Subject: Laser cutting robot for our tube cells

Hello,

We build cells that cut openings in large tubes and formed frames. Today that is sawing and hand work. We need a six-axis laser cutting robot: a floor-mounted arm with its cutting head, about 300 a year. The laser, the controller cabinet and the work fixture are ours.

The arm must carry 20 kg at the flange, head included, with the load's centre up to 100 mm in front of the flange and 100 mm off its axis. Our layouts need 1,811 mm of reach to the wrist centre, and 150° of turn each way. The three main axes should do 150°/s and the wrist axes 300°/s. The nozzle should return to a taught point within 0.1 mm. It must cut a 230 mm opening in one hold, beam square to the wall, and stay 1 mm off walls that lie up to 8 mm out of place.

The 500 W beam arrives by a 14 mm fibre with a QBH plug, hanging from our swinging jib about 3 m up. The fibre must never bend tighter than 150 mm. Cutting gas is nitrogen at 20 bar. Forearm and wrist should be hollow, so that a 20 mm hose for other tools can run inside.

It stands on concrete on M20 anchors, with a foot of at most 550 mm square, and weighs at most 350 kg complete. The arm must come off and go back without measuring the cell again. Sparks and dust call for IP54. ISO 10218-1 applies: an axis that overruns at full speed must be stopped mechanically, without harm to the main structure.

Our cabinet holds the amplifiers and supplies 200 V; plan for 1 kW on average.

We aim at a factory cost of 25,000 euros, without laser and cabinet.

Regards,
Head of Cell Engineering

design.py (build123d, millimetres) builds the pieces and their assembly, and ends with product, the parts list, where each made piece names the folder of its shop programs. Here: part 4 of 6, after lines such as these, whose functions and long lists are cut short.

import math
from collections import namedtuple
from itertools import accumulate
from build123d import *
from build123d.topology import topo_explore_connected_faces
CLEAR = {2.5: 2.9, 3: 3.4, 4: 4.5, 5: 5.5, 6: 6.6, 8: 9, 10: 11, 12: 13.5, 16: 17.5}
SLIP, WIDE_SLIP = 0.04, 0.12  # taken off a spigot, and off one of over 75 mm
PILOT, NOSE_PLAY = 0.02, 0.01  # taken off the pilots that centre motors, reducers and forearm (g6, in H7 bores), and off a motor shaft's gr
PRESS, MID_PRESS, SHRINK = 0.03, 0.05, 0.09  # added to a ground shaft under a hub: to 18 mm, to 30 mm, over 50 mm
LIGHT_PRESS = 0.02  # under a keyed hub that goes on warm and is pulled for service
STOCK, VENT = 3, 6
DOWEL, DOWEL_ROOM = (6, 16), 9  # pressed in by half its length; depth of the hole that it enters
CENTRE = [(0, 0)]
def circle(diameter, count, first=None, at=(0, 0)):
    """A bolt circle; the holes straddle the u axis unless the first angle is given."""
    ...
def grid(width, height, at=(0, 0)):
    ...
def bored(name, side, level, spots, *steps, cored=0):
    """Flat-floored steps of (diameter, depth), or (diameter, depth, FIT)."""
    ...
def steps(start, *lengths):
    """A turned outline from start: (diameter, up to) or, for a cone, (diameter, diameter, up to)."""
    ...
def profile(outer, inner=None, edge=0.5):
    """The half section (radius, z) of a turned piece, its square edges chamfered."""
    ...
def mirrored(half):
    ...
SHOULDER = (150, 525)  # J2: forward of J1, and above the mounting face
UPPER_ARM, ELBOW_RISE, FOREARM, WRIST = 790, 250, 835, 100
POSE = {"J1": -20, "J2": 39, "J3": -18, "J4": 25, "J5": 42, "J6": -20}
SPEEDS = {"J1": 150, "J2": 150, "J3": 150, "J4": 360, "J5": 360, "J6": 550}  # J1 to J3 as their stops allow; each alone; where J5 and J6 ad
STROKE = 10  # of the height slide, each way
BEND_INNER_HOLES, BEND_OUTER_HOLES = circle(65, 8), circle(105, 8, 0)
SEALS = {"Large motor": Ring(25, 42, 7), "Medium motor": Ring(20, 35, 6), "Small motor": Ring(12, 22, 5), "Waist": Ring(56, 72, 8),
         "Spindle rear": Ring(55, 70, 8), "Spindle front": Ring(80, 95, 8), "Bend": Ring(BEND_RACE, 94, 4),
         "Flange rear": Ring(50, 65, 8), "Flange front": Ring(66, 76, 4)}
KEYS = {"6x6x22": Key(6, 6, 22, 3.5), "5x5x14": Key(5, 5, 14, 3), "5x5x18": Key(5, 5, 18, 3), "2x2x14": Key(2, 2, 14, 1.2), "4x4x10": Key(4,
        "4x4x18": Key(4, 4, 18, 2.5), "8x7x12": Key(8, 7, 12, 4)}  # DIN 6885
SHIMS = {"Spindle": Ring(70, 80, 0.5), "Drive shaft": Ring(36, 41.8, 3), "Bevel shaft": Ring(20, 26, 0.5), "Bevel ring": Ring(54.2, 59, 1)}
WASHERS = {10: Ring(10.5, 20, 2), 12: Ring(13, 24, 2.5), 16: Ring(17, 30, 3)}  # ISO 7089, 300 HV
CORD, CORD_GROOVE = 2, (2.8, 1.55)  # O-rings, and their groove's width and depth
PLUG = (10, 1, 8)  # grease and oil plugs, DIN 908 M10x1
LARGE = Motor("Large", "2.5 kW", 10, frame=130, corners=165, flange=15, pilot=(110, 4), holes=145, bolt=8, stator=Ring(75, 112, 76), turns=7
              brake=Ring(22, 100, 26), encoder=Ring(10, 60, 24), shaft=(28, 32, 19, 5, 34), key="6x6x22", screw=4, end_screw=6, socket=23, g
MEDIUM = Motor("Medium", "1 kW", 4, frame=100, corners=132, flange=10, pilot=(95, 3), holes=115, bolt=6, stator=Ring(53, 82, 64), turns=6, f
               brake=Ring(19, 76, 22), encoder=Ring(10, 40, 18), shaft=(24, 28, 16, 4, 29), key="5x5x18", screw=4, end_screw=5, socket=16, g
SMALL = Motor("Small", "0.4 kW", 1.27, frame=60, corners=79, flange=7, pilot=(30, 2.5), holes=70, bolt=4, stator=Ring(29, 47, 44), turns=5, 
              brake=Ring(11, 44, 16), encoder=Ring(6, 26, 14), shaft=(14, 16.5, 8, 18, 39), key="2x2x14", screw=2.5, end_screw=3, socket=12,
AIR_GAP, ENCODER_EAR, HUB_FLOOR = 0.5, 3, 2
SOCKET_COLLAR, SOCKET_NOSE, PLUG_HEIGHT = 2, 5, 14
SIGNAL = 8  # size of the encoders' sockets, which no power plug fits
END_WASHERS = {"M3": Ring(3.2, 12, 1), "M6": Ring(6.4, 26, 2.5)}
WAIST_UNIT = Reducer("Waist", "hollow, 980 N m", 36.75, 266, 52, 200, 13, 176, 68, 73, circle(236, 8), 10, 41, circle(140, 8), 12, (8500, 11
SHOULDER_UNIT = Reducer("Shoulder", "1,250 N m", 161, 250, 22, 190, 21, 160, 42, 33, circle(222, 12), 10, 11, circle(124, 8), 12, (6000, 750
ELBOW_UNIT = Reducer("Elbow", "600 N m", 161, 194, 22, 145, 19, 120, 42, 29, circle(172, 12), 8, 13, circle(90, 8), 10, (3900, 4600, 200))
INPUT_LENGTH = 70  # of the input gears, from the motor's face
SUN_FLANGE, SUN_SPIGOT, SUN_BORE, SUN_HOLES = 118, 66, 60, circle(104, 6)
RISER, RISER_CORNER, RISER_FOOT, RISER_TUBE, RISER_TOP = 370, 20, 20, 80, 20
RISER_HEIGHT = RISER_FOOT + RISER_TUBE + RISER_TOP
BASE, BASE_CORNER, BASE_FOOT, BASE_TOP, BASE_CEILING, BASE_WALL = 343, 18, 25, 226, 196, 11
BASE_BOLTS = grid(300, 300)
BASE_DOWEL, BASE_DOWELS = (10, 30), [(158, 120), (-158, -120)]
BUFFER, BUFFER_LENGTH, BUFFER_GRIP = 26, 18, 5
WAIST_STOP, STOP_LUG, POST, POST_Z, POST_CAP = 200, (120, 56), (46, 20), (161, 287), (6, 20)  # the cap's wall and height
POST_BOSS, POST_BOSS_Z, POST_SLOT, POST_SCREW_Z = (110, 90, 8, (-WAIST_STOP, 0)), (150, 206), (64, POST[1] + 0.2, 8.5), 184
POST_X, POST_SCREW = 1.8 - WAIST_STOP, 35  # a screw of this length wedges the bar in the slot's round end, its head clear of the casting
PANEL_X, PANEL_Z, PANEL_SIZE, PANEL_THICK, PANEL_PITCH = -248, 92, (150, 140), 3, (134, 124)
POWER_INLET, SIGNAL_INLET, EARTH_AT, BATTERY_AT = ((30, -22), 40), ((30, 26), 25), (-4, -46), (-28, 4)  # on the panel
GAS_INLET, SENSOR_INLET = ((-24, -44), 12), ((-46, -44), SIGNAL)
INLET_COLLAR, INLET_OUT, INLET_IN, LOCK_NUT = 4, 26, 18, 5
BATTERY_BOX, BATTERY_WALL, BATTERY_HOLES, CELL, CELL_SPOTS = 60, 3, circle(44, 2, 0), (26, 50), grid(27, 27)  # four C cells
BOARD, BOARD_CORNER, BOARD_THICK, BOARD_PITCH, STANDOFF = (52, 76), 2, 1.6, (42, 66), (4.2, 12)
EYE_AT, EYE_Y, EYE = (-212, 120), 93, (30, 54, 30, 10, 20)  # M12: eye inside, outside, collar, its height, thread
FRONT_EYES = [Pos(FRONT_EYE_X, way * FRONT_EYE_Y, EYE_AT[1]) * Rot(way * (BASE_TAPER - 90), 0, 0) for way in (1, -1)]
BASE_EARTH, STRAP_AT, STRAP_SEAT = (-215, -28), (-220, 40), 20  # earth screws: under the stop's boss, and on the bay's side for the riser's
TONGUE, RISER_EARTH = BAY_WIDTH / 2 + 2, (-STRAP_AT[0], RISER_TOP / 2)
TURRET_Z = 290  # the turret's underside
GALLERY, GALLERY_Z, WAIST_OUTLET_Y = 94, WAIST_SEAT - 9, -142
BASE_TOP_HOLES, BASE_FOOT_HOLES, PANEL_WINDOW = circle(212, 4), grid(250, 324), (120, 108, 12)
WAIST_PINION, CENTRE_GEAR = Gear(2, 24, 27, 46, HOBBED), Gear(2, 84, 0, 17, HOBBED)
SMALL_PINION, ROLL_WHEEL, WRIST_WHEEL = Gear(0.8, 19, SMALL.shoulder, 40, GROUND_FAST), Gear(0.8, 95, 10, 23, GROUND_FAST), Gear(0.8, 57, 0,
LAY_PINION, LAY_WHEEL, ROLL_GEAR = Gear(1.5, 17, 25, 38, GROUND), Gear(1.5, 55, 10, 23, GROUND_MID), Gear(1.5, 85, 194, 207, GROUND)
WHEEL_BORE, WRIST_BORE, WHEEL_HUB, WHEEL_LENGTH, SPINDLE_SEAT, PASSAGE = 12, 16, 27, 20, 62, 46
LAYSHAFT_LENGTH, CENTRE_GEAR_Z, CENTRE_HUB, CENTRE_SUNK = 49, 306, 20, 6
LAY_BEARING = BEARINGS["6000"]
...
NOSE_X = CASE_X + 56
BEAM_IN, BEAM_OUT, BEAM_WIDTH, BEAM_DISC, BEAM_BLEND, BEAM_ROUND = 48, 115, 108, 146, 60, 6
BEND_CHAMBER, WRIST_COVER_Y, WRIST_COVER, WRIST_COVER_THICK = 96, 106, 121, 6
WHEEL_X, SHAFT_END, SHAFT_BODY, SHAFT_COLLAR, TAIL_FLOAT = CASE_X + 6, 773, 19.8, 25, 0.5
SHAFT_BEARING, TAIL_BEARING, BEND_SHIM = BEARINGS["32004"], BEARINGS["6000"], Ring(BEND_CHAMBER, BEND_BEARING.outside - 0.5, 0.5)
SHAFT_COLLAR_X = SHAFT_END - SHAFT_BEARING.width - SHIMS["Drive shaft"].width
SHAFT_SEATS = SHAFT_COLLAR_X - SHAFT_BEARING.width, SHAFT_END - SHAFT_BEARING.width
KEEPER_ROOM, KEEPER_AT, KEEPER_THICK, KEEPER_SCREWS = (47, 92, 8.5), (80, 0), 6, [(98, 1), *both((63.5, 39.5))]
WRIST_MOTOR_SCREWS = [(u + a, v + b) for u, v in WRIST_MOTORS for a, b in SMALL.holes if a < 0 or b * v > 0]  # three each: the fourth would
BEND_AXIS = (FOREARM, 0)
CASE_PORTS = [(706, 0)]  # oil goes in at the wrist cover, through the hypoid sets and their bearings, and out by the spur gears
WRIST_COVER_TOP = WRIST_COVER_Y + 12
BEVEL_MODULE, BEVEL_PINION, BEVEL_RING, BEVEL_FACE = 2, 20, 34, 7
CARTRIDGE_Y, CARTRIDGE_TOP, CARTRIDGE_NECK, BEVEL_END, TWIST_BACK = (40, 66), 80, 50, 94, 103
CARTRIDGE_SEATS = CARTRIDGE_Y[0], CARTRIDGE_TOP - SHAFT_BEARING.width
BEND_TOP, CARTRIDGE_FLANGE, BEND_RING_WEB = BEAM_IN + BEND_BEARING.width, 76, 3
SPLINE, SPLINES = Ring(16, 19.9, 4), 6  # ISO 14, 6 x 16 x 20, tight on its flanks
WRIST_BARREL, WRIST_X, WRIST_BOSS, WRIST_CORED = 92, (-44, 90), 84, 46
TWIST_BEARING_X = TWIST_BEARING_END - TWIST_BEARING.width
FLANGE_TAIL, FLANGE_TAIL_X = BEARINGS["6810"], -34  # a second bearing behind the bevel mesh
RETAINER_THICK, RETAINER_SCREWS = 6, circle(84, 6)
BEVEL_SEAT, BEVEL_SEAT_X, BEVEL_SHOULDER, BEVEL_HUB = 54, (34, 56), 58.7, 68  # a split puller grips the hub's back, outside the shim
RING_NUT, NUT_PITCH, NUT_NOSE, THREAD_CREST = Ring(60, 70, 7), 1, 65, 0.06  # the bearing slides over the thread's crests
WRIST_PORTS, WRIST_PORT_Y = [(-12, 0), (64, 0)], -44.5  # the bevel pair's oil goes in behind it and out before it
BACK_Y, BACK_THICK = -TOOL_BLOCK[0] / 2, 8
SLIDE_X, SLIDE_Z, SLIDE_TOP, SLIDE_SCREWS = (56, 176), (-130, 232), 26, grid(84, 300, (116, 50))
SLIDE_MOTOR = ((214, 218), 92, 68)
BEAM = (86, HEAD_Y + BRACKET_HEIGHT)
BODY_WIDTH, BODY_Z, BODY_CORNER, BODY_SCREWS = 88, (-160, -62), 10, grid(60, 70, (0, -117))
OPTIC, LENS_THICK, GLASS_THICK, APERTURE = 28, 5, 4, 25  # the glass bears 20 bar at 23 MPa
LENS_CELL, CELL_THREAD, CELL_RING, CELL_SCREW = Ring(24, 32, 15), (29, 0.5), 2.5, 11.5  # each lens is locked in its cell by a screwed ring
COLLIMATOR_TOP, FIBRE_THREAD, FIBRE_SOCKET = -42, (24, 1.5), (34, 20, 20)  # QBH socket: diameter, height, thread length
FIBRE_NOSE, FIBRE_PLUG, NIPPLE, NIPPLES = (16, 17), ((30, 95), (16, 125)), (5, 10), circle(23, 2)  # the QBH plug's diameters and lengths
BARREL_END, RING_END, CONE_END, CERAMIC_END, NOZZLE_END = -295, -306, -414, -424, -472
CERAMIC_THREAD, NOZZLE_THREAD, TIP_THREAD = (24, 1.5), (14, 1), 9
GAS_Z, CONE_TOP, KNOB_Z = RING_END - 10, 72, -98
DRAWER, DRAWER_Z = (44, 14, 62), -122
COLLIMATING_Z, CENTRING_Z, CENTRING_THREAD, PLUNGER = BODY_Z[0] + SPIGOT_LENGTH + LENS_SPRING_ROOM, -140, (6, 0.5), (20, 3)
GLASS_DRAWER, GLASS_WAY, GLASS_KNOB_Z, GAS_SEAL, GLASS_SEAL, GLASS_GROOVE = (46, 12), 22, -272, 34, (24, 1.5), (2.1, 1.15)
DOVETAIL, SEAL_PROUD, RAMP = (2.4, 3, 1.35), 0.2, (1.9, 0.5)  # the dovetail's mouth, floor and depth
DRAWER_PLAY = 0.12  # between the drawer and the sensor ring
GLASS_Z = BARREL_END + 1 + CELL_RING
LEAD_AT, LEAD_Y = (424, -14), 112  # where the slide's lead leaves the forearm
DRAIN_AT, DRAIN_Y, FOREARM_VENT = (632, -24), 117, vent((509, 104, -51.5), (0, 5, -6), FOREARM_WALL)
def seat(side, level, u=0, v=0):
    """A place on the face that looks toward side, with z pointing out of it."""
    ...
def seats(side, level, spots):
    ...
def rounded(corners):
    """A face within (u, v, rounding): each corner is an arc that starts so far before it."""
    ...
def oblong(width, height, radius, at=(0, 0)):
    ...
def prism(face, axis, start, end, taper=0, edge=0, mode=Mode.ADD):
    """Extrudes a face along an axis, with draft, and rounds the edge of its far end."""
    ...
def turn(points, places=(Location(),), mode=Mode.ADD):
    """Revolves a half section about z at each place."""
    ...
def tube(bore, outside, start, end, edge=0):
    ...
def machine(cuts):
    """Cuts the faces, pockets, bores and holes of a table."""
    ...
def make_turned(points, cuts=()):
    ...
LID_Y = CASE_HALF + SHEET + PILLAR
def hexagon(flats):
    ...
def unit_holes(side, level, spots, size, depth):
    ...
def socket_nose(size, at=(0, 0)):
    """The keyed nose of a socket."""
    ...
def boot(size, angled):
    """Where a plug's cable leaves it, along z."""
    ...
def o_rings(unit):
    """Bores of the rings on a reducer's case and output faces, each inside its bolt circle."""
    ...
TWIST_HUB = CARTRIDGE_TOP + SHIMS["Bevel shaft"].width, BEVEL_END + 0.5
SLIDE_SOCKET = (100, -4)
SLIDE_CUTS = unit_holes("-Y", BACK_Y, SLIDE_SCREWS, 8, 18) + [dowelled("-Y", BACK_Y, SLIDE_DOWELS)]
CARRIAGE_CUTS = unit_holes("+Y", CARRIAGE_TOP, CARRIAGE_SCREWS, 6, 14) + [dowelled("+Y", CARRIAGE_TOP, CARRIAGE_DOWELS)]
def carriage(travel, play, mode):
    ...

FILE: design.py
def make_slide():
    at, length, size = SLIDE_MOTOR
    with BuildPart() as piece:
        prism(oblong(SLIDE_X[1] - SLIDE_X[0], SLIDE_Z[1] - SLIDE_Z[0], 8, (sum(SLIDE_X) / 2, sum(SLIDE_Z) / 2)), "Y", BACK_Y, SLIDE_TOP, edge=4)
        prism(oblong(SLIDE_TOP - BACK_Y - 10, size, 10, ((SLIDE_TOP + BACK_Y) / 2 - 1, at[1] - 4)), "X", at[0] - length / 2, at[0] + length / 2, edge=4)
        prism(socket_nose(SIGNAL, SLIDE_SOCKET), "Z", SLIDE_Z[1], SLIDE_Z[1] + SOCKET_NOSE)
        carriage(STROKE, 0.05, Mode.SUBTRACT)
        machine(SLIDE_CUTS)
    return piece.part


def make_carriage():
    with BuildPart() as piece:
        carriage(0, 0, Mode.ADD)
        machine(CARRIAGE_CUTS)
    return piece.part


DRAWER_FRONT = 6


def make_drawer():
    width, height, depth = DRAWER
    with BuildPart() as piece:
        prism(oblong(width - 0.2, height - 0.2, height / 2 - 0.1, (0, DRAWER_Z)), "Y", BODY_WIDTH / 2 - depth + 1, BODY_WIDTH / 2)
        for face in (oblong(width + 20, height + 6, 4, (0, DRAWER_Z)), oblong(18, 2 * (KNOB_Z - DRAWER_Z) - 8, 8, (0, KNOB_Z - 10))):
            prism(face, "Y", BODY_WIDTH / 2, BODY_WIDTH / 2 + DRAWER_FRONT)
        machine([bored("glass", "+Z", DRAWER_Z + height / 2, CENTRE, (OPTIC, GLASS_THICK + 0.5), (APERTURE, height)), bored("screw", "-Y", BODY_WIDTH / 2, [(0, KNOB_Z)], (CLEAR[5], DRAWER_FRONT))])
    return piece.part


def make_glass_drawer():
    """The gas presses the glass onto its shoulder and the drawer onto the barrel, so a groove's depth sets each seal's squeeze."""
    (width, height), front, seal = GLASS_DRAWER, -BODY_WIDTH / 2, sum(GLASS_SEAL)
    with BuildPart() as piece:
        prism(rounded([(u, v, r) for v, u, r in mirrored([(width / 2 - 0.3, 0.1 - width / 2, 8), (front, 0.1 - width / 2, 0)])]), "Z", BARREL_END + DRAWER_PLAY, BARREL_END + height)
        for face in (oblong(width + 6, height + 4, 4, (0, BARREL_END + height / 2)), oblong(18, 32, 8, (0, GLASS_KNOB_Z - 7))):
            prism(face, "Y", front, front - DRAWER_FRONT)
        machine([bored("glass", "-Z", BARREL_END, CENTRE, (CELL_THREAD[0], GLASS_Z - BARREL_END + 0.8), (OPTIC + 0.1, GLASS_Z + GLASS_THICK - BARREL_END), (GLASS_WAY, height)),
                 bored("screw", "+Y", front, [(0, GLASS_KNOB_Z)], (CLEAR[5], DRAWER_FRONT))])
        turn(tube(seal - GLASS_GROOVE[0], seal + GLASS_GROOVE[0], GLASS_Z + GLASS_THICK, GLASS_Z + GLASS_THICK + GLASS_GROOVE[1]), mode=Mode.SUBTRACT)
        turn(face_seal_section(), mode=Mode.SUBTRACT)
    return piece.part


def face_seal_section():
    (mouth, floor, depth), middle = DOVETAIL, (GAS_SEAL + CORD) / 2
    half = [(mouth / 4, -SEAL_PROUD), (mouth / 2, DRAWER_PLAY), (floor / 2, depth)]
    return [(middle + way * u, BARREL_END + v) for way in (1, -1) for u, v in half[::way]]


CELL_CUTS = unit_holes("-X", -LENS_CELL.outside / 2, [(0, CELL_SCREW)], 4, 5)


def make_lens_cell():
    return make_turned(profile(steps(0, (LENS_CELL.outside - SLIP, LENS_CELL.width)),
                               steps(0, (CELL_THREAD[0], CELL_RING + 0.8), (OPTIC + 0.1, CELL_RING + LENS_THICK), (LENS_CELL.bore, LENS_CELL.width)), 0.2), CELL_CUTS)


def make_lens_ring():
    with BuildPart() as piece:
        turn(tube(APERTURE, CELL_THREAD[0], 0, CELL_RING))
        Box(CELL_THREAD[0], 1.5, 1.6, mode=Mode.SUBTRACT)
    return piece.part


CENTRING_SCREW = (BODY_WIDTH - LENS_CELL.outside) / 2 + 2


def make_centring_screw():
    """Its tip is z = 0."""
    with BuildPart() as piece:
        turn(profile(steps(0, (CENTRING_THREAD[0], CENTRING_SCREW), (10, CENTRING_SCREW + 5))))
        prism(hexagon(3), "Z", CENTRING_SCREW + 2, CENTRING_SCREW + 5, mode=Mode.SUBTRACT)
    return piece.part


def make_plunger():
    """Its pin, whose tip is z = 0, is drawn pressed in by half of its stroke."""
    with BuildPart() as piece:
        turn(profile(steps(0, (3, PLUNGER[1]), (CENTRING_THREAD[0], sum(PLUNGER)))))
        prism(hexagon(3), "Z", PLUNGER[0], sum(PLUNGER), mode=Mode.SUBTRACT)
    return piece.part


def make_thumb_screw():
    return make_turned(profile(steps(-16, (5, 0), (10, 7), (20, 11))))


def make_lens():
    """A biconvex lens with a flat land at its rim."""
    with BuildPart() as piece:
        with BuildSketch(Plane.XZ):
            with BuildLine():
                Polyline((APERTURE / 2 - 2, 0), (OPTIC / 2, 0), (OPTIC / 2, LENS_THICK), (APERTURE / 2 - 2, LENS_THICK))
                TangentArc((0, -0.6), (APERTURE / 2 - 2, 0), tangent=(1, 0))
                TangentArc((0, LENS_THICK + 0.6), (APERTURE / 2 - 2, LENS_THICK), tangent=(1, 0))
                Line((0, -0.6), (0, LENS_THICK + 0.6))
            make_face()
        revolve(axis=Axis.Z)
    return piece.part


def make_fibre_socket():
    diameter, height, length = FIBRE_SOCKET
    return make_turned(profile(steps(-length, (FIBRE_THREAD[0], 0), (diameter, height - 6), (diameter - 6, height)), steps(-length, (FIBRE_NOSE[0], height))))


def make_fibre_plug():
    """Its shoulder is z = 0; two water nipples stand beside its boot."""
    (body, shoulder), (boot_size, length) = FIBRE_PLUG
    with BuildPart() as piece:
        turn(profile(steps(-FIBRE_NOSE[1], (FIBRE_NOSE[0], 0), (body, shoulder), (boot_size, length))))
        turn(tube(0, NIPPLE[0], 0, NIPPLE[1]), seats("+Z", shoulder, NIPPLES))
    return piece.part


def make_insulator():
    return make_turned(profile(steps(CERAMIC_END, (36, 42, CONE_END), (CERAMIC_THREAD[0], CONE_END + TIP_THREAD)), steps(CERAMIC_END, (NOZZLE_THREAD[0], CERAMIC_END + TIP_THREAD + 2), (12, CONE_END + TIP_THREAD))))


UNION = 22


def make_gas_union():
    with BuildPart() as piece:
        prism(hexagon(13), "Z", 0, 8)
        turn(profile(steps(-7, (PLUG[0], 8), (15, UNION))))
        turn(tube(0, 6, -7, UNION), mode=Mode.SUBTRACT)
    return piece.part


def make_gas_inlet():
    with BuildPart() as piece:
        prism(hexagon(GAS_INLET[1] + 5), "Z", 0, 8)
        turn(profile(steps(-INLET_IN, (GAS_INLET[1], 8), (15, UNION))))
        turn(tube(0, 6, -INLET_IN, UNION), mode=Mode.SUBTRACT)
    return piece.part


# ================================================================ the links' frames, in the pose
ON_BASE = Pos(0, 0, RISER_HEIGHT) * Rot(0, 0, 180)
ON_TURRET = ON_BASE * Rot(0, 0, POSE["J1"])
ON_ARM = ON_TURRET * Pos(SHOULDER[0], 0, SHOULDER[1]) * Rot(0, POSE["J2"], 0)
ON_ELBOW = ON_ARM * Pos(0, 0, UPPER_ARM) * Rot(0, -POSE["J3"], 0)
ON_FOREARM = ON_ELBOW * Pos(0, 0, ELBOW_RISE) * Rot(POSE["J4"], 0, 0)
ON_WRIST = ON_FOREARM * Pos(FOREARM, 0, 0) * Rot(0, -POSE["J5"], 0)
ON_FLANGE = ON_WRIST * Rot(POSE["J6"], 0, 0)
ON_TOOL = ON_FLANGE * Pos(WRIST, 0, 0)
ON_BEAM = ON_TOOL * Pos(*BEAM, 0)
BEVEL_PHASE = (180 - POSE["J6"] * BEVEL_RING) / BEVEL_PINION
FRAMES = {"base": ON_BASE, "turret": ON_TURRET, "upper arm": ON_ARM, "elbow": ON_ELBOW, "forearm": ON_FOREARM, "wrist": ON_WRIST, "flange": ON_TOOL, "head": ON_BEAM}
ALONG_X, ALONG_Y, FLIP = seat("+X", 0), seat("+Y", 0), Rot(180, 0, 0)
UP, DOWN, SIDEWAYS = (0, 0, 1), (0, 0, -1), (1, 0, 0)
ON_PANEL = ON_BASE * Plane((PANEL_X, 0, PANEL_Z), x_dir=(0, -1, 0), z_dir=(-1, 0, 0)).location

# ================================================================ putting it together
# The reducers' faces have O-rings; the connector panel, the base's foot and the fixed faces round grease and oil get liquid gasket
# Cap screws are of class 12.9; all screws of the drives, and the ring nut, get thread locker
PLACES, BODIES, JOINS, JOINTS, COUPLES, LOOPS, DRIVES, WINDINGS, BOOTS = {}, {name: [] for name in FRAMES}, [], [], [], [], [], [], {}


def lift(z):
    return Pos(0, 0, z)


def point(frame, x=0, y=0, z=0):
    return list((frame * Pos(x, y, z)).position)


def heading(frame, way=UP):
    return list(((frame * Pos(*way)).position - frame.position).normalized())


def moves(frame, *ways):
    return [list((frame * Pos(*way)).position - frame.position) for way in ways]


def copies(name, shape):
    return [place * shape for place in PLACES[name]]


class Bench:
    """What is built in one place, step by step."""

    def __init__(self, name=""):
        self.name, self.steps = name, []

    def set(self, parts, way, travel, **how):
        """Puts (piece, place, body) copies in one step; way is where they come from, in the first one's coordinates."""
        names = []
        for piece, place, body in parts:
            PLACES.setdefault(piece, []).append(place)
            names.append(f"{piece}-{len(PLACES[piece])}")
            BODIES.setdefault(body, []).append(names[-1])
        self.steps.append({"put": names, **(how or ({"from": heading(parts[0][1], way), "travel": travel} if self.steps else {}))})
        return names

    def put(self, piece, place, body, way=UP, travel=80, **join):
        name, = self.set([(piece, place, body)], way, travel)
        JOINS.extend([name, other, kind] for kind, other in join.items())
        return name

    def each(self, piece, places, body, way=UP, travel=60, **join):
        names = self.set([(piece, place, body) for place in places], way, travel)
        JOINS.extend([name, other, kind] for name in names for kind, other in join.items())
        return names

    def screws(self, size, length, frame, side, level, spots, body, kind="Screw"):
        return self.each(f"{kind} M{size}x{length}", [frame * place for place in seats(side, level, spots)], body, travel=length + 20)

    def dowels(self, frame, side, level, spots, body, pressed_in, size=DOWEL):
        self.each("Dowel {}x{}".format(*size), [frame * place * lift(-size[1] / 2) for place in seats(side, level, spots)], body, travel=size[1], press=pressed_in)

    def bearing(self, code, place, housing, shaft, way=UP, travel=80):
        """housing and shaft: (body, the copy that seats the ring, or None where the ring floats)."""
        rings = self.set([(f"Bearing {code} outer", place, housing[0]), (f"Bearing {code} inner", place, shaft[0])], way, travel)
        JOINS.extend([ring, other, "press"] for ring, (_, other) in zip(rings, (housing, shaft)) if other)
        return rings

    def key(self, code, frame, diameter, z, body, shaft):
        self.put(f"Key {code}", frame * Pos(diameter / 2 - KEYS[code].sunk, 0, z), body, SIDEWAYS, 20, press=shaft)

    def take(self, other, frame, way, travel, **how):
        self.steps += [{"group": other.name, "steps": other.steps}, {"put": ["@" + other.name], **(how or {"from": heading(frame, way), "travel": travel})}]


def following(piece):
    return f"{piece}-{len(PLACES.get(piece, ())) + 1}"


def hinge(name, on, frame, axis=UP, moves=None, **more):
    JOINTS.append({"name": name, "type": "hinge", "on": on, "moves": moves or name, "at": list(frame.position), "axis": heading(frame, axis), **more})


def couple(follows, drive, ratio, *between, **more):
    COUPLES.append({"follows": follows, "drive": drive, "ratio": ratio, "between": list(between), **more})


def meshed(frame, gear, other_frame, other):
    """frame, turned so that its gear's teeth stand in the other's gaps."""
    toward = lambda a, b: math.degrees(math.atan2(*list((a.inverse() * b).position)[1::-1]))
    same = round(Vector(heading(frame)).dot(Vector(heading(other_frame))))
    phase = 180 - same * toward(other_frame, frame) * other.teeth
    return frame * Rot(0, 0, (toward(frame, other_frame) - phase / gear.teeth) % (360 / gear.teeth))


def servo(axis, m, frame, body, ratio, rated, peak, shaft_frame=None, **more):
    """A motor with brake and encoder, built aside. Torques are at the joint."""
    spin, rotor, name = shaft_frame or frame, f"{axis} rotor", m.name
    bench, inside = Bench(f"{axis} motor"), Bench(f"{axis} motor shaft")
    housing = bench.put(f"{name} motor housing", frame, body)
    stator = bench.put(f"{name} stator", frame, body, DOWN, 140, glue=housing)
    shaft = inside.put(f"{name} motor shaft", spin, rotor)
    magnets = inside.put(f"{name} rotor", spin, rotor, DOWN, 140, press=shaft)
    _, disc_copy = inside.set([(f"{name} brake", frame, body), (f"{name} brake disc", spin, rotor)], DOWN, 60)
    inside.bearing(m.rear, frame * lift(m.rear_z), (body, following(f"{name} motor shield")), (rotor, shaft), DOWN)
    inside.bearing(m.front, frame * lift(m.front_z), (body, housing), (rotor, shaft))
    bench.take(inside, frame, DOWN, 180)
    bench.put(f"{name} bearing spring", frame, body, DOWN, 40)
    bench.put(f"{name} motor shield", frame, body, DOWN, 40)
    small = m.screw < 3
    bench.screws(m.screw, 12 if small else 20 if m is LARGE else 16, frame, "-Z", m.back_z, m.shield_holes, body)
    bench.screws(m.screw, 16 if small else 25 if m is LARGE else 20, frame, "-Z", m.back_z, m.brake_holes, body)
    encoder, hub = bench.set([(f"{name} encoder", frame, body), (f"{name} encoder hub", spin, rotor)], DOWN, 30)
    bench.screws(3, 8, spin, "-Z", m.tail_z - HUB_FLOOR, CENTRE, rotor)
    bench.put("Encoder cap", frame * lift(m.back_z - m.encoder.width), body, DOWN, 20, press=encoder)
    bench.screws(m.screw, 8 if small else 12, frame, "-Z", m.back_z - ENCODER_EAR, m.encoder_holes, body)
    socket = bench.put(f"Socket M{m.socket}", frame * seat("-Z", m.back_z, *m.socket_at), body, travel=30)
    bench.put(f"{name} motor seal", frame * lift(m.seal_z), body, travel=50, press=housing)
    bench.key(m.key, spin, m.nose - NOSE_PLAY, m.key_z, rotor, shaft)
    JOINS.append([disc_copy, shaft, "press"])
    hinge(rotor, body, frame)
    WINDINGS.append([[body, point(frame, m.lead_x, 0, z), heading(frame)] for z in (m.back_z + 6, m.core_z - m.turns)])
    DRIVES.append({"joint": axis, "by": [stator, magnets], "rated": min(rated, round(0.8 * m.torque * ratio)), "peak": peak, "speed": SPEEDS[axis], "brake": True, **more})
    bench.sockets = [(f"{axis} power", socket, m.socket, frame * seat("-Z", m.back_z - SOCKET_COLLAR, *m.socket_at), body),
                     (f"{axis} signal", encoder, SIGNAL, frame * seat("-Z", m.back_z - m.encoder.width, *m.signal_at), body)]
    return bench


def plug_in(bench, sockets, *turns):
    """Angle plugs, turned as given."""
    for (lead, socket, size, place, body), angle in zip(sockets, turns or (0, 0)):
        place = place * Rot(0, 0, angle)
        bench.put(f"Angle plug M{size}" if turns else "Straight plug" if size == SIGNAL else "Straight power plug", place, body, travel=10, press=socket)
        BOOTS[lead] = body, place * boot(size, bool(turns))


def pinion(bench, piece, m, spin, rotor, top):
    name, washer = bench.put(piece, spin, rotor, travel=45), f"M{m.end_screw}"
    bench.put(f"End washer {washer}", spin * lift(top), rotor, travel=30)
    bench.screws(m.end_screw, 16 if m is LARGE else 10, spin, "+Z", top + END_WASHERS[washer].width, CENTRE, rotor)
    return name


def reducer(unit, frame, case_body, output_body, *more):
    bench = Bench(f"{unit.name} reducer")
    bench.set([(f"{unit.name} reducer case", frame, case_body), (f"{unit.name} reducer output", more[0], output_body), *more[1:]], UP, 0)
    for bore, z, body, way in zip(o_rings(unit), (CORD_GROOVE[1] / 2, unit.height - CORD_GROOVE[1] / 2), (case_body, output_body), (DOWN, UP)):
        bench.put(f"O-ring {bore}x{CORD}", frame * lift(z), body, way, 40)
    return bench


def side_drive(bench, axis, unit, m, at, body, hub, clock, rated, peak, sense):
    """A reducer and its coaxial motor, on the two sides of a casting's wall."""
    frame, motor_frame = FRAMES[body] * seat("-Y", REDUCER_Y, *at), FRAMES[body] * seat("-Y", MOTOR_SEAT, *at) * Rot(0, 0, clock)
    bench.take(reducer(unit, frame, body, "upper arm", ON_ARM * seat("-Y", REDUCER_Y, 0, hub.z)), frame, UP, 120)
    bench.screws(unit.bolt, 30, frame, "+Z", unit.grip, unit.holes, body)
    motor = servo(axis, m, motor_frame, body, unit.ratio, rated, peak)
    gear = motor.put(f"{unit.name} input gear", motor_frame, f"{axis} rotor", travel=45)
    motor.screws(m.end_screw, 50, motor_frame, "+Z", INPUT_LENGTH, CENTRE, f"{axis} rotor")
    bench.take(motor, motor_frame, DOWN, 320)
    bench.screws(m.bolt, 25 if m is LARGE else 20, motor_frame, "-Z", -m.flange, m.holes, body)
    oil_plugs(bench, body, "+Y", MOTOR_Y, [OUTLETS[axis]])
    couple(f"{axis} rotor", axis, sense * unit.ratio, gear, f"{unit.name} reducer output-1", unit=True)
    return motor


def stops(bench, body, side, level, spots):
    bench.each("Stop", [FRAMES[body] * place for place in seats(side, level, spots)], body)
    bench.screws(10, 40, FRAMES[body], side, level + int(side[0] + "1") * BUFFER_GRIP, spots, body)


def fit_fender(bench, piece, fender, body, casting):
    length = FENDER_DOWEL[1]
    bench.each("Dowel {}x{}".format(*FENDER_DOWEL), [FRAMES[body] * place * lift(FENDER_THICK - length) for place in seats("-Y", REDUCER_Y, fender.placed(fender.dowels))], body, travel=length, press=casting)
    bench.put(piece, FRAMES[body] * seat("-Y", REDUCER_Y, *fender.at) * Rot(0, 0, fender.middle), body)
    bench.screws(8, 20, FRAMES[body], "-Y", REDUCER_Y - FENDER_THICK + SUNK_M8, fender.placed(fender.screw), body)


def oil_plugs(bench, body, side, level, spots):
    bench.each("Oil plug", [FRAMES[body] * place for place in seats(side, level, spots)], body, travel=25)


def board(bench, piece, frame, body, sheet):
    """A board on four standoffs; frame lies on the sheet's far face."""
    bench.each("Standoff", [frame * place for place in seats("+Z", 0, grid(*BOARD_PITCH))], body, DOWN, 20, press=sheet)
    bench.put(piece, frame * lift(STANDOFF[1]), body, travel=100)
    bench.screws(3, 8, frame, "+Z", STANDOFF[1] + BOARD_THICK, grid(*BOARD_PITCH), body)


def build_waist(line):
    foot = line.put("Riser foot", Location(), "base")
    wall = line.put("Riser tube", lift(RISER_FOOT), "base", weld=foot)  # MAG fillet welds, from outside
    top = line.put("Riser top", lift(RISER_FOOT + RISER_TUBE), "base", weld=wall)
    line.dowels(ON_BASE, "+Z", 0, BASE_DOWELS, "base", top, BASE_DOWEL)
    base, turret = Bench("base"), Bench("turret")
    casting = base.put("Base", ON_BASE, "base")
    pipe = base.put("Cable pipe", ON_BASE, "base", press=casting)
    base.put("Harness bush", ON_BASE * seat("-Z", BASE_CEILING), "base", travel=30, press=pipe)
    base.each("Hole plug", [ON_BASE * place for place in seats("-Z", BASE_CEILING, BASE_TOP_HOLES)], "base", travel=20, press=casting)
    post = base.put("Stop post", ON_BASE * Pos(POST_X, 0, POST_Z[0]), "base")
    base.put("Stop buffer", ON_BASE * Pos(POST_X, 0, POST_Z[1] - POST_CAP[1]), "base", travel=30, press=post)
    base.screws(8, POST_SCREW, ON_BASE, "-X", POST_X - POST[0] / 2 - POST_SCREW, [(0, POST_SCREW_Z)], "base")
    base.screws(5, 8, ON_BASE, "-Z", POST_BOSS_Z[0], [BASE_EARTH], "base", "Earth screw")
    casting = turret.put("Turret", ON_TURRET, "turret")
    turret.put("Waist seal", ON_TURRET * lift(WAIST_SEAL_Z + SEALS["Waist"].width) * FLIP, "turret", press=casting)
    stops(turret, "turret", "-Z", TURRET_Z, [(WAIST_STOP, 0)])
    frame, gear_frame = ON_TURRET * seat("-Z", TURRET_Z), ON_TURRET * lift(CENTRE_GEAR_Z)
    unit = reducer(WAIST_UNIT, frame, "turret", "base", ON_BASE * seat("-Z", TURRET_Z), ("Waist sun sleeve", frame, "centre gear"))
    gear = unit.put("Centre gear", gear_frame, "centre gear")
    unit.screws(5, 20, gear_frame, "+Z", CENTRE_GEAR.end - CENTRE_SUNK, SUN_HOLES, "centre gear")
    unit.bearing("6814", ON_TURRET * lift(WAIST_BEARING_Z), ("turret", casting), ("centre gear", gear))
    turret.take(unit, frame, UP, 90)
    turret.screws(10, 60, frame, "+Z", WAIST_UNIT.grip, WAIST_UNIT.holes, "turret")
    base.take(turret, ON_BASE, UP, 160)
    base.screws(12, 45, ON_BASE, "-Z", BASE_CEILING, WAIST_UNIT.output_holes, "base")
    line.take(base, ON_BASE, UP, 60)
    for x, y in BASE_BOLTS:
        for piece, z in (("Washer M16", BASE_FOOT), ("Screw M16x45", BASE_FOOT + WASHERS[16].width)):
            line.set([(piece, ON_BASE * Pos(x, y, z), "base")], UP, 0, path=moves(ON_BASE, (0, 0, 60), (x, y, 0)))
    for side, way in (("+Y", 1), ("-Y", -1)):
        line.put("Eye bolt", ON_BASE * seat(side, way * EYE_Y, *EYE_AT) * Rot(0, 0, 90), "base")
    for frame in FRONT_EYES:
        line.put("Set screw M12x16", ON_BASE * frame, "base", travel=30)
    line.screws(5, 8, ON_BASE, "-Y", -EYE_Y, [STRAP_AT], "base", "Earth screw")
    line.screws(5, 8, lift(RISER_FOOT + RISER_TUBE), "+Y", TONGUE, [RISER_EARTH], "base", "Earth screw")
    oil_plugs(line, "base", "-Y", WAIST_OUTLET_Y, [(0, GALLERY_Z)])
    hinge("centre gear", "turret", gear_frame)
    couple("centre gear", "J1", -WAIST_UNIT.ratio, "Waist sun sleeve-1", "Waist reducer output-1", unit=True)

    frame = ON_TURRET * seat("-Z", WAIST_MOTOR_Z, *WAIST_MOTOR) * Rot(0, 0, 90)
    spin, ratio = meshed(frame, WAIST_PINION, gear_frame, CENTRE_GEAR), CENTRE_GEAR.teeth / WAIST_PINION.teeth
    motor = servo("J1", LARGE, frame, "turret", ratio * WAIST_UNIT.ratio, 980, 2400, spin)
    couple("J1 rotor", "centre gear", ratio, pinion(motor, "Waist pinion", LARGE, spin, "J1 rotor", LARGE.end + 1), gear)
    line.take(motor, frame, DOWN, 360)
    line.screws(LARGE.bolt, 25, frame, "-Z", -LARGE.flange, LARGE.holes, "turret")
    plug_in(line, motor.sockets, 0, 0)
    oil_plugs(line, "turret", "+Z", DECK_Z - 3, WAIST_PORTS)


def build_upper_arm(line):
    motor = side_drive(line, "J2", SHOULDER_UNIT, LARGE, SHOULDER, "turret", ARM_HUBS[0], 180, 1250, 3000, -1)
    plug_in(line, motor.sockets, -80, -30)
    fit_fender(line, "Shoulder fender", SHOULDER_FENDER, "turret", "Turret-1")
    line.put("Window bush", ON_TURRET * seat("-Y", MOTOR_Y - WEB, *HARNESS_WINDOW), "turret", travel=20, press="Turret-1")
    arm = Bench("upper arm")
    casting = arm.put("Upper arm", ON_ARM, "upper arm")
    for side, level, holes in (("+Y", ARM_IN - ARM_WALL, ARM_HOLES), ("-Y", ARM_OUT + ARM_WALL, [ARM_BACK_HOLE])):
        for *at, diameter in holes:
            arm.put(f"Core plug {diameter}", ON_ARM * seat(side, level, *at), "upper arm", travel=30, press=casting)
    stops(arm, "upper arm", "+Y", ARM_IN, ARM_STOPS)
    arm.each("Hole plug", [ON_ARM * place for place in seats("-Y", ARM_OUT, ARM_STOPS)], "upper arm", travel=20, press=casting)
    line.take(arm, ON_ARM, (0, -1, 0), 160)
    close_hub(line, ARM_HUBS[0])

def close_hub(line, hub):
    frame, bolt = ON_ARM * lift(hub.z), hub.unit.output_bolt
    line.each(f"Washer M{bolt}", [frame * place for place in seats("-Y", ARM_SEAT - ARM_WEB, hub.unit.output_holes)], "upper arm")
    line.screws(bolt, 35, frame, "-Y", ARM_SEAT - ARM_WEB - WASHERS[bolt].width, hub.unit.output_holes, "upper arm")
    oil_plugs(line, "upper arm", "-Y", ARM_SEAT - ARM_WEB, [(0, hub.z)])
    line.put(f"{hub.unit.name} cap", frame * seat("-Y", ARM_OUT), "upper arm")
    line.screws(5, 12, frame, "-Y", ARM_OUT - CAP_THICK, cap_holes(hub), "upper arm", "Button screw")


def build_elbow(line):
    bench = Bench("elbow")
    casting = bench.put("Elbow housing", ON_ELBOW, "elbow")
    motor = side_drive(bench, "J3", ELBOW_UNIT, MEDIUM, (0, 0), "elbow", ARM_HUBS[1], 180, 600, 1200, -1)
    plug_in(bench, motor.sockets, 100, 110)
    fit_fender(bench, "Elbow fender", ELBOW_FENDER, "elbow", casting)
    for piece, place in (("Trunk bush 38", seat("-Y", REDUCER_Y - STOCK, *CROSS_WAY)), ("Trunk bush 40", seat("+X", BOSS_X[1], *CABLE_BOSS) * Rot(0, 0, -90)), ("Hole plug", seat("-X", GEAR_CASE[3][0], *CHAMBER_HOLE))):
        bench.put(piece, ON_ELBOW * place, "elbow", travel=20, press=casting)

    roll, cover, lay_x = ON_FOREARM * ALONG_X, following("Gear cover"), GEAR_FLOOR + ADAPTER_THICK - LAY_BEARING.width
    second = meshed(ON_ELBOW * seat("+X", lay_x, *LAY_SPOTS[0]), LAY_PINION, roll, ROLL_GEAR)
    first = meshed(ON_ELBOW * seat("-X", lay_x + LAYSHAFT_LENGTH, *LAY_SPOTS[1]), LAY_PINION, second, LAY_WHEEL)
    frame = ON_ELBOW * seat("+X", GEAR_FLOOR, 0, ROLL_MOTOR_Z)
    spin = meshed(frame, SMALL_PINION, first, ROLL_WHEEL)
    stages = ROLL_GEAR.teeth / LAY_PINION.teeth, LAY_WHEEL.teeth / LAY_PINION.teeth, ROLL_WHEEL.teeth / SMALL_PINION.teeth
    motor, adapter = servo("J4", SMALL, frame, "elbow", math.prod(stages), 80, 160, spin), Bench("roll drive")
    motor_pinion = pinion(motor, "Small pinion", SMALL, spin, "J4 rotor", SMALL_PINION.end)
    plate = adapter.put("Motor adapter", ON_ELBOW * seat("+X", GEAR_FLOOR), "elbow")
    lays = ("second layshaft", second, "Lay wheel", UP), ("first layshaft", first, "Roll wheel", DOWN)

    def lay_bearings(x, housing):
        for k, ((body, *_), spot) in enumerate(zip(lays, LAY_SPOTS), 1):
            adapter.bearing("6000", ON_ELBOW * seat("+X", x, *spot), ("elbow", housing), (body, f"Layshaft-{k}"))

    lay_bearings(lay_x, plate)
    for body, place, wheel, way in lays:
        lay = Bench(body)
        shaft = lay.put("Layshaft", place, body)
        lay.key("4x4x10", place, WHEEL_BORE + PRESS, LAY_KEY_Z, body, shaft)
        lay.put(wheel, place, body, DOWN, 30, press=shaft)
        adapter.take(lay, place, way, 70)
        hinge(body, "elbow", place)
    lay_bearings(GEAR_FACE, following("Layshaft bridge"))
    adapter.put("Adapter seal", ON_ELBOW * seat("+X", GEAR_FLOOR), "elbow", DOWN, 20)
    adapter.take(motor, frame, DOWN, 60)
    adapter.screws(4, 12, frame, "-Z", -SMALL.flange, SMALL.holes, "elbow")
    bench.take(adapter, frame, UP, 180)
    bench.screws(6, 20, ON_ELBOW, "+X", GEAR_FLOOR + ADAPTER_THICK, ADAPTER_FOOT, "elbow")
    bench.each("Cage pillar", [ON_ELBOW * place for place in seats("+X", 0, ADAPTER_SCREWS)], "elbow")
    plug_in(bench, motor.sockets)
    spindle = Bench("spindle")
    shaft = spindle.put("Spindle", roll, "forearm")
    spindle.key("8x7x12", roll, SPINDLE_SEAT + SHRINK, ROLL_KEY_X, "forearm", shaft)
    spindle.put("Roll gear", roll, "forearm", DOWN, 160, press=shaft)
    spindle.bearing("7816", roll * lift(FRONT_BEARING_X), ("elbow", cover), ("forearm", shaft))
    bench.take(spindle, roll, UP, 0, path=moves(ON_ELBOW, (0, 0, SPINDLE_LIFT), (180, 0, 0)))
    bench.bearing("7911", roll * lift(REAR_BEARING_X), ("elbow", casting), ("forearm", shaft), DOWN)
    bench.put("Layshaft bridge", ON_ELBOW * seat("+X", GEAR_FACE), "elbow")
    bench.screws(6, 60, ON_ELBOW, "+X", GEAR_FACE + BRIDGE[2] - SUNK_M6, ADAPTER_SCREWS, "elbow")
    bench.each("Dowel 5x16", [ON_ELBOW * place for place in seats("+X", GEAR_FACE - 9, GEAR_DOWELS)], "elbow", press=casting)
    bench.put("Gear cover", ON_ELBOW * seat("+X", GEAR_FACE), "elbow")
    bench.screws(5, 30, ON_ELBOW, "+X", GEAR_FACE + COVER_THICK, GEAR_COVER_SCREWS, "elbow")
    oil_plugs(bench, "elbow", "+X", GEAR_FACE + COVER_THICK, CAGE_BOLTS)
    axis = ON_ELBOW * seat("+X", 0, *ROLL_AXIS)
    bench.put("Spindle front seal", axis * lift(COVER_FRONT) * FLIP, "elbow", DOWN, 30, press=cover)
    bench.put("Spindle shim", axis * lift(SHIM_X), "elbow", DOWN, 30)
    bench.put("Spindle spring", axis * lift(CAP_END), "elbow", DOWN, 30)
    cap = bench.put("Bearing cap", axis, "elbow", DOWN, 30)
    bench.screws(5, 20, axis, "-Z", CAP_BACK, CAP_SCREWS, "elbow")
    bench.put("Spindle rear seal", axis * lift(CAP_BACK), "elbow", DOWN, 30, press=cap)
    oil_plugs(bench, "elbow", "+Y", BLOCK_HALF, BLOCK_PORTS)
    oil_plugs(bench, "elbow", "-Y", -BLOCK_HALF, BLOCK_DRAINS)
    couple("second layshaft", "J4", -stages[0], "Layshaft-1", "Roll gear-1")
    couple("first layshaft", "second layshaft", stages[1], "Layshaft-2", "Lay wheel-1")
    couple("J4 rotor", "first layshaft", stages[2], motor_pinion, "Roll wheel-1")
    line.take(bench, ON_ELBOW, (0, 1, 0), 200)
    close_hub(line, ARM_HUBS[1])
    forearm = Bench("dowelled forearm")
    forearm.dowels(ON_FOREARM, "-X", SPINDLE_END, SPINDLE_DOWELS, "forearm", forearm.put("Forearm", ON_FOREARM, "forearm", UP, 0))
    line.take(forearm, ON_FOREARM, SIDEWAYS, 40)
    ring = line.put("Pressure ring", ON_FOREARM * seat("+X", NECK_FLOOR), "forearm", travel=FOREARM_END - NECK_X)
    line.screws(6, 30, ON_FOREARM, "+X", NECK_FLOOR + NECK_RING.width, SPINDLE_HOLES, "forearm")
    line.put("Neck bush", ON_FOREARM * seat("+X", NECK_FLOOR + NECK_RING.width), "forearm", travel=FOREARM_END - NECK_X, press=ring)


def build_wrist():
    """The wrist housing with its flange, its bevel pair and the bend bearing."""
    bench, hollow, cartridge = Bench("wrist"), Bench("flange"), Bench("bevel cartridge")
    twist, along, bend = ON_FLANGE * ALONG_X, ON_WRIST * ALONG_X, ON_WRIST * ALONG_Y
    housing = bench.put("Wrist housing", ON_WRIST, "wrist")
    flange = hollow.put("Flange", twist, "flange")
    hollow.bearing("RA6008", twist * lift(TWIST_BEARING_X), ("wrist", housing), ("flange", flange), DOWN, 150)
    hollow.put("Ring nut", twist * lift(TWIST_BEARING_X - RING_NUT.width), "flange", DOWN, 140)
    hollow.put("Bevel ring shim", twist * lift(BEVEL_SEAT_X[1] - SHIMS["Bevel ring"].width), "flange", DOWN, 110)
    hollow.key("4x4x18", twist, BEVEL_SEAT + LIGHT_PRESS, sum(BEVEL_SEAT_X) / 2, "flange", flange)
    hollow.put("Bevel ring", twist, "flange", DOWN, 110, press=flange)
    bench.take(hollow, twist, UP, 150)
    retainer = bench.put("Retainer", along, "wrist")
    bench.screws(3, 12, along, "+Z", WRIST_X[1] + RETAINER_THICK, RETAINER_SCREWS, "wrist")
    bench.put("Flange front seal", along * lift(WRIST_X[1] + RETAINER_THICK) * FLIP, "wrist", DOWN, 30, press=retainer)
    bench.bearing("6810", along * lift(FLANGE_TAIL_X), ("wrist", housing), ("flange", flange), DOWN, 30)
    bench.put("Flange rear seal", along * lift(WRIST_X[0]), "wrist", DOWN, 30, press=housing)
    oil_plugs(bench, "wrist", "-Y", WRIST_PORT_Y, WRIST_PORTS)
    spin = bend * Rot(0, 0, BEVEL_PHASE)
    shaft, sleeve = cartridge.put("Bevel pinion", spin, "bevel shaft"), following("Bevel cartridge")
    cartridge.put("Bevel shaft shim", bend * lift(CARTRIDGE_Y[0] - SHIMS["Bevel shaft"].width), "bevel shaft")
    cartridge.bearing("32004", bend * lift(CARTRIDGE_SEATS[0]), ("wrist", sleeve), ("bevel shaft", shaft))
    cartridge.put("Bevel spacer", bend, "bevel shaft")
    cartridge.put("Bevel cartridge", bend, "wrist")
    cartridge.bearing("32004", bend * lift(CARTRIDGE_SEATS[1]), ("wrist", sleeve), ("bevel shaft", shaft))
    cartridge.put("Bevel shaft shim", bend * lift(CARTRIDGE_TOP), "bevel shaft")
    ring = Bench("bend bearing")
    outer, _ = ring.set([("Bend bearing outer", ON_FOREARM * seat("+Y", BEAM_IN, *BEND_AXIS), "forearm"), ("Bend bearing inner", bend * lift(BEAM_IN), "wrist")], UP, 0)
    ring.put("Bend seal", bend * lift(BEAM_IN), "forearm", DOWN, 20, press=outer)
    bench.take(ring, bend, UP, 40)
    bench.take(cartridge, bend, UP, 70)
    bench.put("Bend hypoid ring", bend, "wrist")
    bench.screws(5, 30, bend, "+Z", CARTRIDGE_Y[1] + BEND_RING_WEB, BEND_INNER_HOLES, "wrist")
    hinge("bevel shaft", "wrist", bend * lift(CARTRIDGE_Y[0]))
    couple("bevel shaft", "J6", -BEVEL_RING / BEVEL_PINION, shaft, "Bevel ring-1")
    return bench, spin


def build_wrist_unit(line):
    bench, plate_bench, plate = Bench("wrist unit"), Bench("wrist motors"), following("Motor plate")
    case = bench.put("Wrist case", ON_FOREARM, "forearm")
    plate_bench.put("Motor plate", ON_FOREARM * seat("+X", FOREARM_END), "forearm")
    spur, tails = WRIST_WHEEL.teeth / SMALL_PINION.teeth, []
    trains = (("J5", BEND_SET, "J5", 1, 70, 140, {}), ("J6", TWIST_SET, "twist ring", BEVEL_RING / BEVEL_PINION, 45, 90, {"with": "J5"}))
    for (axis, gears, drive, bevel, rated, peak, more), shaft_at, motor_at in list(zip(trains, SHAFT_SPOTS, WRIST_MOTORS))[::-1]:
        body, place, ratio = f"{axis} drive shaft", ON_FOREARM * seat("+X", 0, *shaft_at), gears.teeth / gears.starts
        place *= Rot(0, 0, gears.side * ratio * (POSE["J5"] - BEVEL_PHASE * (gears is TWIST_SET)))
        wheel_place = place * (lift(WHEEL_X) if axis == "J5" else lift(WHEEL_X + WHEEL_LENGTH) * FLIP)
        group = Bench(body)
        shaft = group.put(f"{gears.name} hypoid pinion", place, body)
        group.bearing("32004", place * lift(SHAFT_SEATS[1]), ("forearm", case), (body, shaft), UP, 60)
        group.put("Drive shaft shim", place * lift(SHAFT_COLLAR_X), "forearm", DOWN, 110)
        group.bearing("32004", place * lift(SHAFT_SEATS[0]), ("forearm", case), (body, shaft), DOWN, 110)
        group.key("5x5x14", place, WRIST_BORE + LIGHT_PRESS, WHEEL_X + WHEEL_LENGTH / 2, body, shaft)
        tails.append((body, shaft, place, wheel_place, DOWN if axis == "J5" else UP))
        frame = ON_FOREARM * seat("+X", FOREARM_END, *motor_at)
        spin = meshed(frame, SMALL_PINION, wheel_place, WRIST_WHEEL)
        motor = servo(axis, SMALL, frame, "forearm", spur * ratio * bevel, rated, peak, spin, **more)
        hinge(body, "forearm", place * lift(CASE_X))
        couple(body, drive, ratio, shaft, f"{gears.name} hypoid ring-1")
        couple(f"{axis} rotor", body, -spur, pinion(motor, "Small pinion", SMALL, spin, f"{axis} rotor", SMALL_PINION.end), f"Wrist wheel-{len(tails)}")
        plate_bench.take(motor, frame, DOWN, 60)
        plug_in(plate_bench, motor.sockets)
        bench.take(group, place, DOWN, 190)
    bench.put("Bearing keeper", ON_FOREARM * seat("+X", SHAFT_SEATS[0] - KEEPER_THICK), "forearm", DOWN, 100)
    bench.each("Screw M5x20", [ON_FOREARM * place for place in seats("-X", SHAFT_SEATS[0] - KEEPER_THICK, KEEPER_SCREWS)], "forearm", travel=110)
    for body, shaft, place, wheel_place, way in tails:
        bench.put("Wrist wheel", wheel_place, body, way, 50, press=shaft)
        bench.bearing("6000", place * lift(CASE_X - TAIL_BEARING.width), ("forearm", None), (body, shaft), DOWN, 20)
    plate_bench.screws(4, 12, ON_FOREARM, "-X", FOREARM_END - SMALL.flange, WRIST_MOTOR_SCREWS, "forearm")
    plate_bench.put("Guide tube", ON_FOREARM * seat("-X", FOREARM_END + GUIDE_SEAT), "forearm", travel=170, glue=plate)
    bench.each("Dowel 6x30", [ON_FOREARM * place for place in seats("-X", CASE_X + 8, CASE_DOWELS)], "forearm", press=case)
    bench.take(plate_bench, ON_FOREARM, (-1, 0, 0), 70)
    bench.screws(5, 20, ON_FOREARM, "-X", FOREARM_END + SUNK_M5, PLATE_SCREWS, "forearm")
    bench.put("Bend shim", ON_FOREARM * seat("+Y", BEND_TOP, *BEND_AXIS), "forearm", DOWN, 140)
    wrist, spin = build_wrist()
    bench.take(wrist, ON_FOREARM, (0, -1, 0), 170)
    # The wrist is a differential: the twist ring meshes in the forearm and its splines turn the bevel shaft in the wrist, so the J6 motor turns 51 x J6 + 30 x J5
    bench.put("Twist hypoid ring", spin, "twist ring")
    splines = spin * lift(sum(TWIST_HUB) / 2)  # ring and shaft turn as one, in the cartridge's taper roller bearings
    hinge("twist ring", "forearm", splines)
    LOOPS.extend({"between": ["twist ring", "bevel shaft"], "at": point(splines, *spot), "axis": heading(splines)} for spot in circle((SPLINE.bore + SPLINE.outside) / 2, SPLINES, 0))
    bench.put("End washer M6", spin * lift(TWIST_HUB[1]), "bevel shaft")
    bench.screws(6, 16, spin, "+Z", TWIST_HUB[1] + END_WASHERS["M6"].width, CENTRE, "bevel shaft")
    frame = ON_FOREARM * seat("+Y", 0, *BEND_AXIS)
    bench.put("Wrist cover", frame, "forearm")
    bench.screws(5, 60, frame, "+Z", WRIST_COVER_Y + WRIST_COVER_THICK, BEND_OUTER_HOLES, "forearm")
    oil_plugs(bench, "forearm", "+Y", WRIST_COVER_TOP, [BEND_AXIS])
    oil_plugs(bench, "forearm", "+Y", BEAM_OUT, CASE_PORTS)
    bench.put("Passage plug", ON_FOREARM * seat("+X", NOSE_X), "forearm", travel=20, press=case)
    line.take(bench, ON_FOREARM, SIDEWAYS, 210)
    line.set([("Screw M6x45", ON_FOREARM * place, "forearm") for place in seats("+X", CASE_X + CASE_GRIP, CASE_SCREWS)], UP, 0, path=moves(ON_FOREARM, (100, 0, 0), (0, -240, 0)))


def build_electrics(line):
    panel = Bench("connector panel")
    sheet = panel.put("Connector panel", ON_PANEL, "base")
    for name, (at, _) in (("Power", POWER_INLET), ("Signal", SIGNAL_INLET), ("Gas", GAS_INLET)):
        panel.put(f"{name} inlet", ON_PANEL * seat("+Z", PANEL_THICK, *at), "base")
        panel.put(f"{name} inlet nut", ON_PANEL * seat("+Z", 0, *at), "base", DOWN)
    panel.put("Sensor socket", ON_PANEL * seat("+Z", PANEL_THICK, *SENSOR_INLET[0]), "base")
    board(panel, "Battery board", ON_PANEL * seat("-Z", PANEL_THICK, *BATTERY_AT), "base", sheet)
    panel.screws(5, 12, ON_PANEL, "-Z", 0, [EARTH_AT], "base", "Earth screw")
    panel.put("Nut M5", ON_PANEL * seat("+Z", PANEL_THICK, *EARTH_AT), "base", travel=20)
    frame = ON_PANEL * seat("+Z", PANEL_THICK, *BATTERY_AT)
    box = panel.put("Battery box", frame, "base")
    panel.screws(3, 6, frame, "+Z", BATTERY_WALL, BATTERY_HOLES, "base")
    line.take(panel, ON_PANEL, UP, 60)
    line.screws(5, 12, ON_PANEL, "+Z", PANEL_THICK, grid(*PANEL_PITCH), "base", "Button screw")
    line.each("Cell", [frame * place for place in seats("+Z", BATTERY_WALL, CELL_SPOTS)], "base")
    line.put("Battery lid", frame, "base", press=box)
    line.put("Cover gasket", ON_ELBOW * seat("-Y", MOTOR_Y + COVER_GASKET), "elbow", DOWN, 260, glue="Elbow housing-1")
    for name, body, lugs, gap in (("Turret cover", "turret", TURRET_LUGS, 0), ("Elbow cover", "elbow", ELBOW_LUGS, COVER_GAP)):
        line.put(name, FRAMES[body] * Pos(0, gap), body, (0, 1, 0), 260)
        line.screws(5, 20, FRAMES[body], "+Y", MOTOR_Y + gap + LUG_THICK, lugs, body)
    line.put("Deck skirt", ON_TURRET, "turret", (0, 1, 0), 260, glue="Turret-1")
    for cut, body, wall in (*((cut, "turret", "Turret cover-1") for cut in TURRET_VENTS), (FOREARM_VENT, "forearm", "Forearm-1")):
        line.put("Vent plug", FRAMES[body] * cut.frame, body, travel=20, press=wall)
    oil_plugs(line, "forearm", "+Y", DRAIN_Y, [DRAIN_AT])
    for (x, z), ways in zip(CLAMP_SPOTS, (CLAMP_WAYS[:-1], CLAMP_WAYS)):
        place = ON_ARM * Pos(x, ARM_OUT, z + CLAMP_THICK / 2) * FLIP
        line.put("Harness clamp", place, "upper arm", (0, 1, 0))
        for u, height, diameter in ways:
            line.put(f"Clamp liner {diameter}", place * Pos(u, height, CLAMP_THICK / 2), "upper arm", (0, 1, 0))
        line.put("Clamp cap", place, "upper arm", (0, 1, 0))
        for length, spots in ((55, CLAMP_SCREWS), (25, [CLAMP_END_SCREW])):
            line.screws(6, length, ON_ARM, "-Y", ARM_OUT - CLAMP_TOP, [(x + u, z) for u in spots], "upper arm")
    line.screws(5, 8, ON_ARM, "-Y", ARM_OUT, [ARM_EARTH], "upper arm", "Earth screw")
    box = Bench("junction box")
    sheet = box.put("Junction box", ON_ELBOW, "elbow")
    board(box, "Brake board", ON_ELBOW * seat("+Y", CASE_HALF, *BOX_BOARD), "elbow", sheet)
    for *at, cable in BOX_GLANDS:
        box.put(f"Grommet {cable} mm", ON_ELBOW * seat("+X", BOX_AT[0] + BOX_SIZE[0] / 2, *at), "elbow", travel=20, press=sheet)
    box.put("Grommet 3 mm", ON_ELBOW * seat("+X", BOX_AT[0] - BOX_SIZE[0] / 2 + SHEET, *LAMP_GLAND[:2]), "elbow", travel=20, press=sheet)
    box.put("Grommet 30 mm", ON_ELBOW * seat("+Y", CASE_HALF + SHEET, *BOX_WINDOW[0]), "elbow", travel=100, press=sheet)
    box.put("Terminal block", ON_ELBOW, "elbow", (0, 1, 0), 100)
    box.screws(3, 8, ON_ELBOW, "+Y", CASE_HALF + SHEET + TERMINAL_FOOT, TERMINAL_SCREWS, "elbow")
    box.each("Nut M3", [ON_ELBOW * place for place in seats("-Y", CASE_HALF, TERMINAL_SCREWS)], "elbow", travel=10)
    line.take(box, ON_ELBOW, (0, 1, 0), 100)
    line.screws(5, 8, ON_ELBOW, "+Y", CASE_HALF + SHEET, [BOX_EARTH], "elbow", "Earth screw")
    line.each("Pillar", [ON_ELBOW * place for place in seats("+Y", CASE_HALF + SHEET, BOX_PILLARS)], "elbow", travel=100)
    lid = Bench("box lid")
    sheet = lid.put("Box lid", ON_ELBOW, "elbow")
    lid.put("Lid gasket", ON_ELBOW * seat("-Y", LID_Y, *BOX_AT), "elbow", travel=20, glue=sheet)
    lid.put("Lamp", ON_ELBOW * seat("+Y", LID_Y + LID_THICK, *LAMP_AT), "elbow")
    lid.put("Lamp nut", ON_ELBOW * seat("+Y", LID_Y, *LAMP_AT), "elbow", DOWN)
    line.take(lid, ON_ELBOW, (0, 1, 0), 80)
    line.screws(5, 12, ON_ELBOW, "+Y", LID_Y + LID_THICK, BOX_PILLARS, "elbow", "Button screw")
    line.put("Grommet 6 mm", ON_FOREARM * seat("+Y", LEAD_Y, *LEAD_AT), "forearm", travel=20, press="Forearm-1")


def lens_cell(head, lens, frame):
    cell = Bench(f"{lens.lower()} cell")
    for piece, z in (("Lens mount", 0), (lens, CELL_RING), ("Lens ring", 0)):
        cell.put(piece, frame * lift(z), "head", DOWN, 20)
    head.take(cell, frame, DOWN, 50)
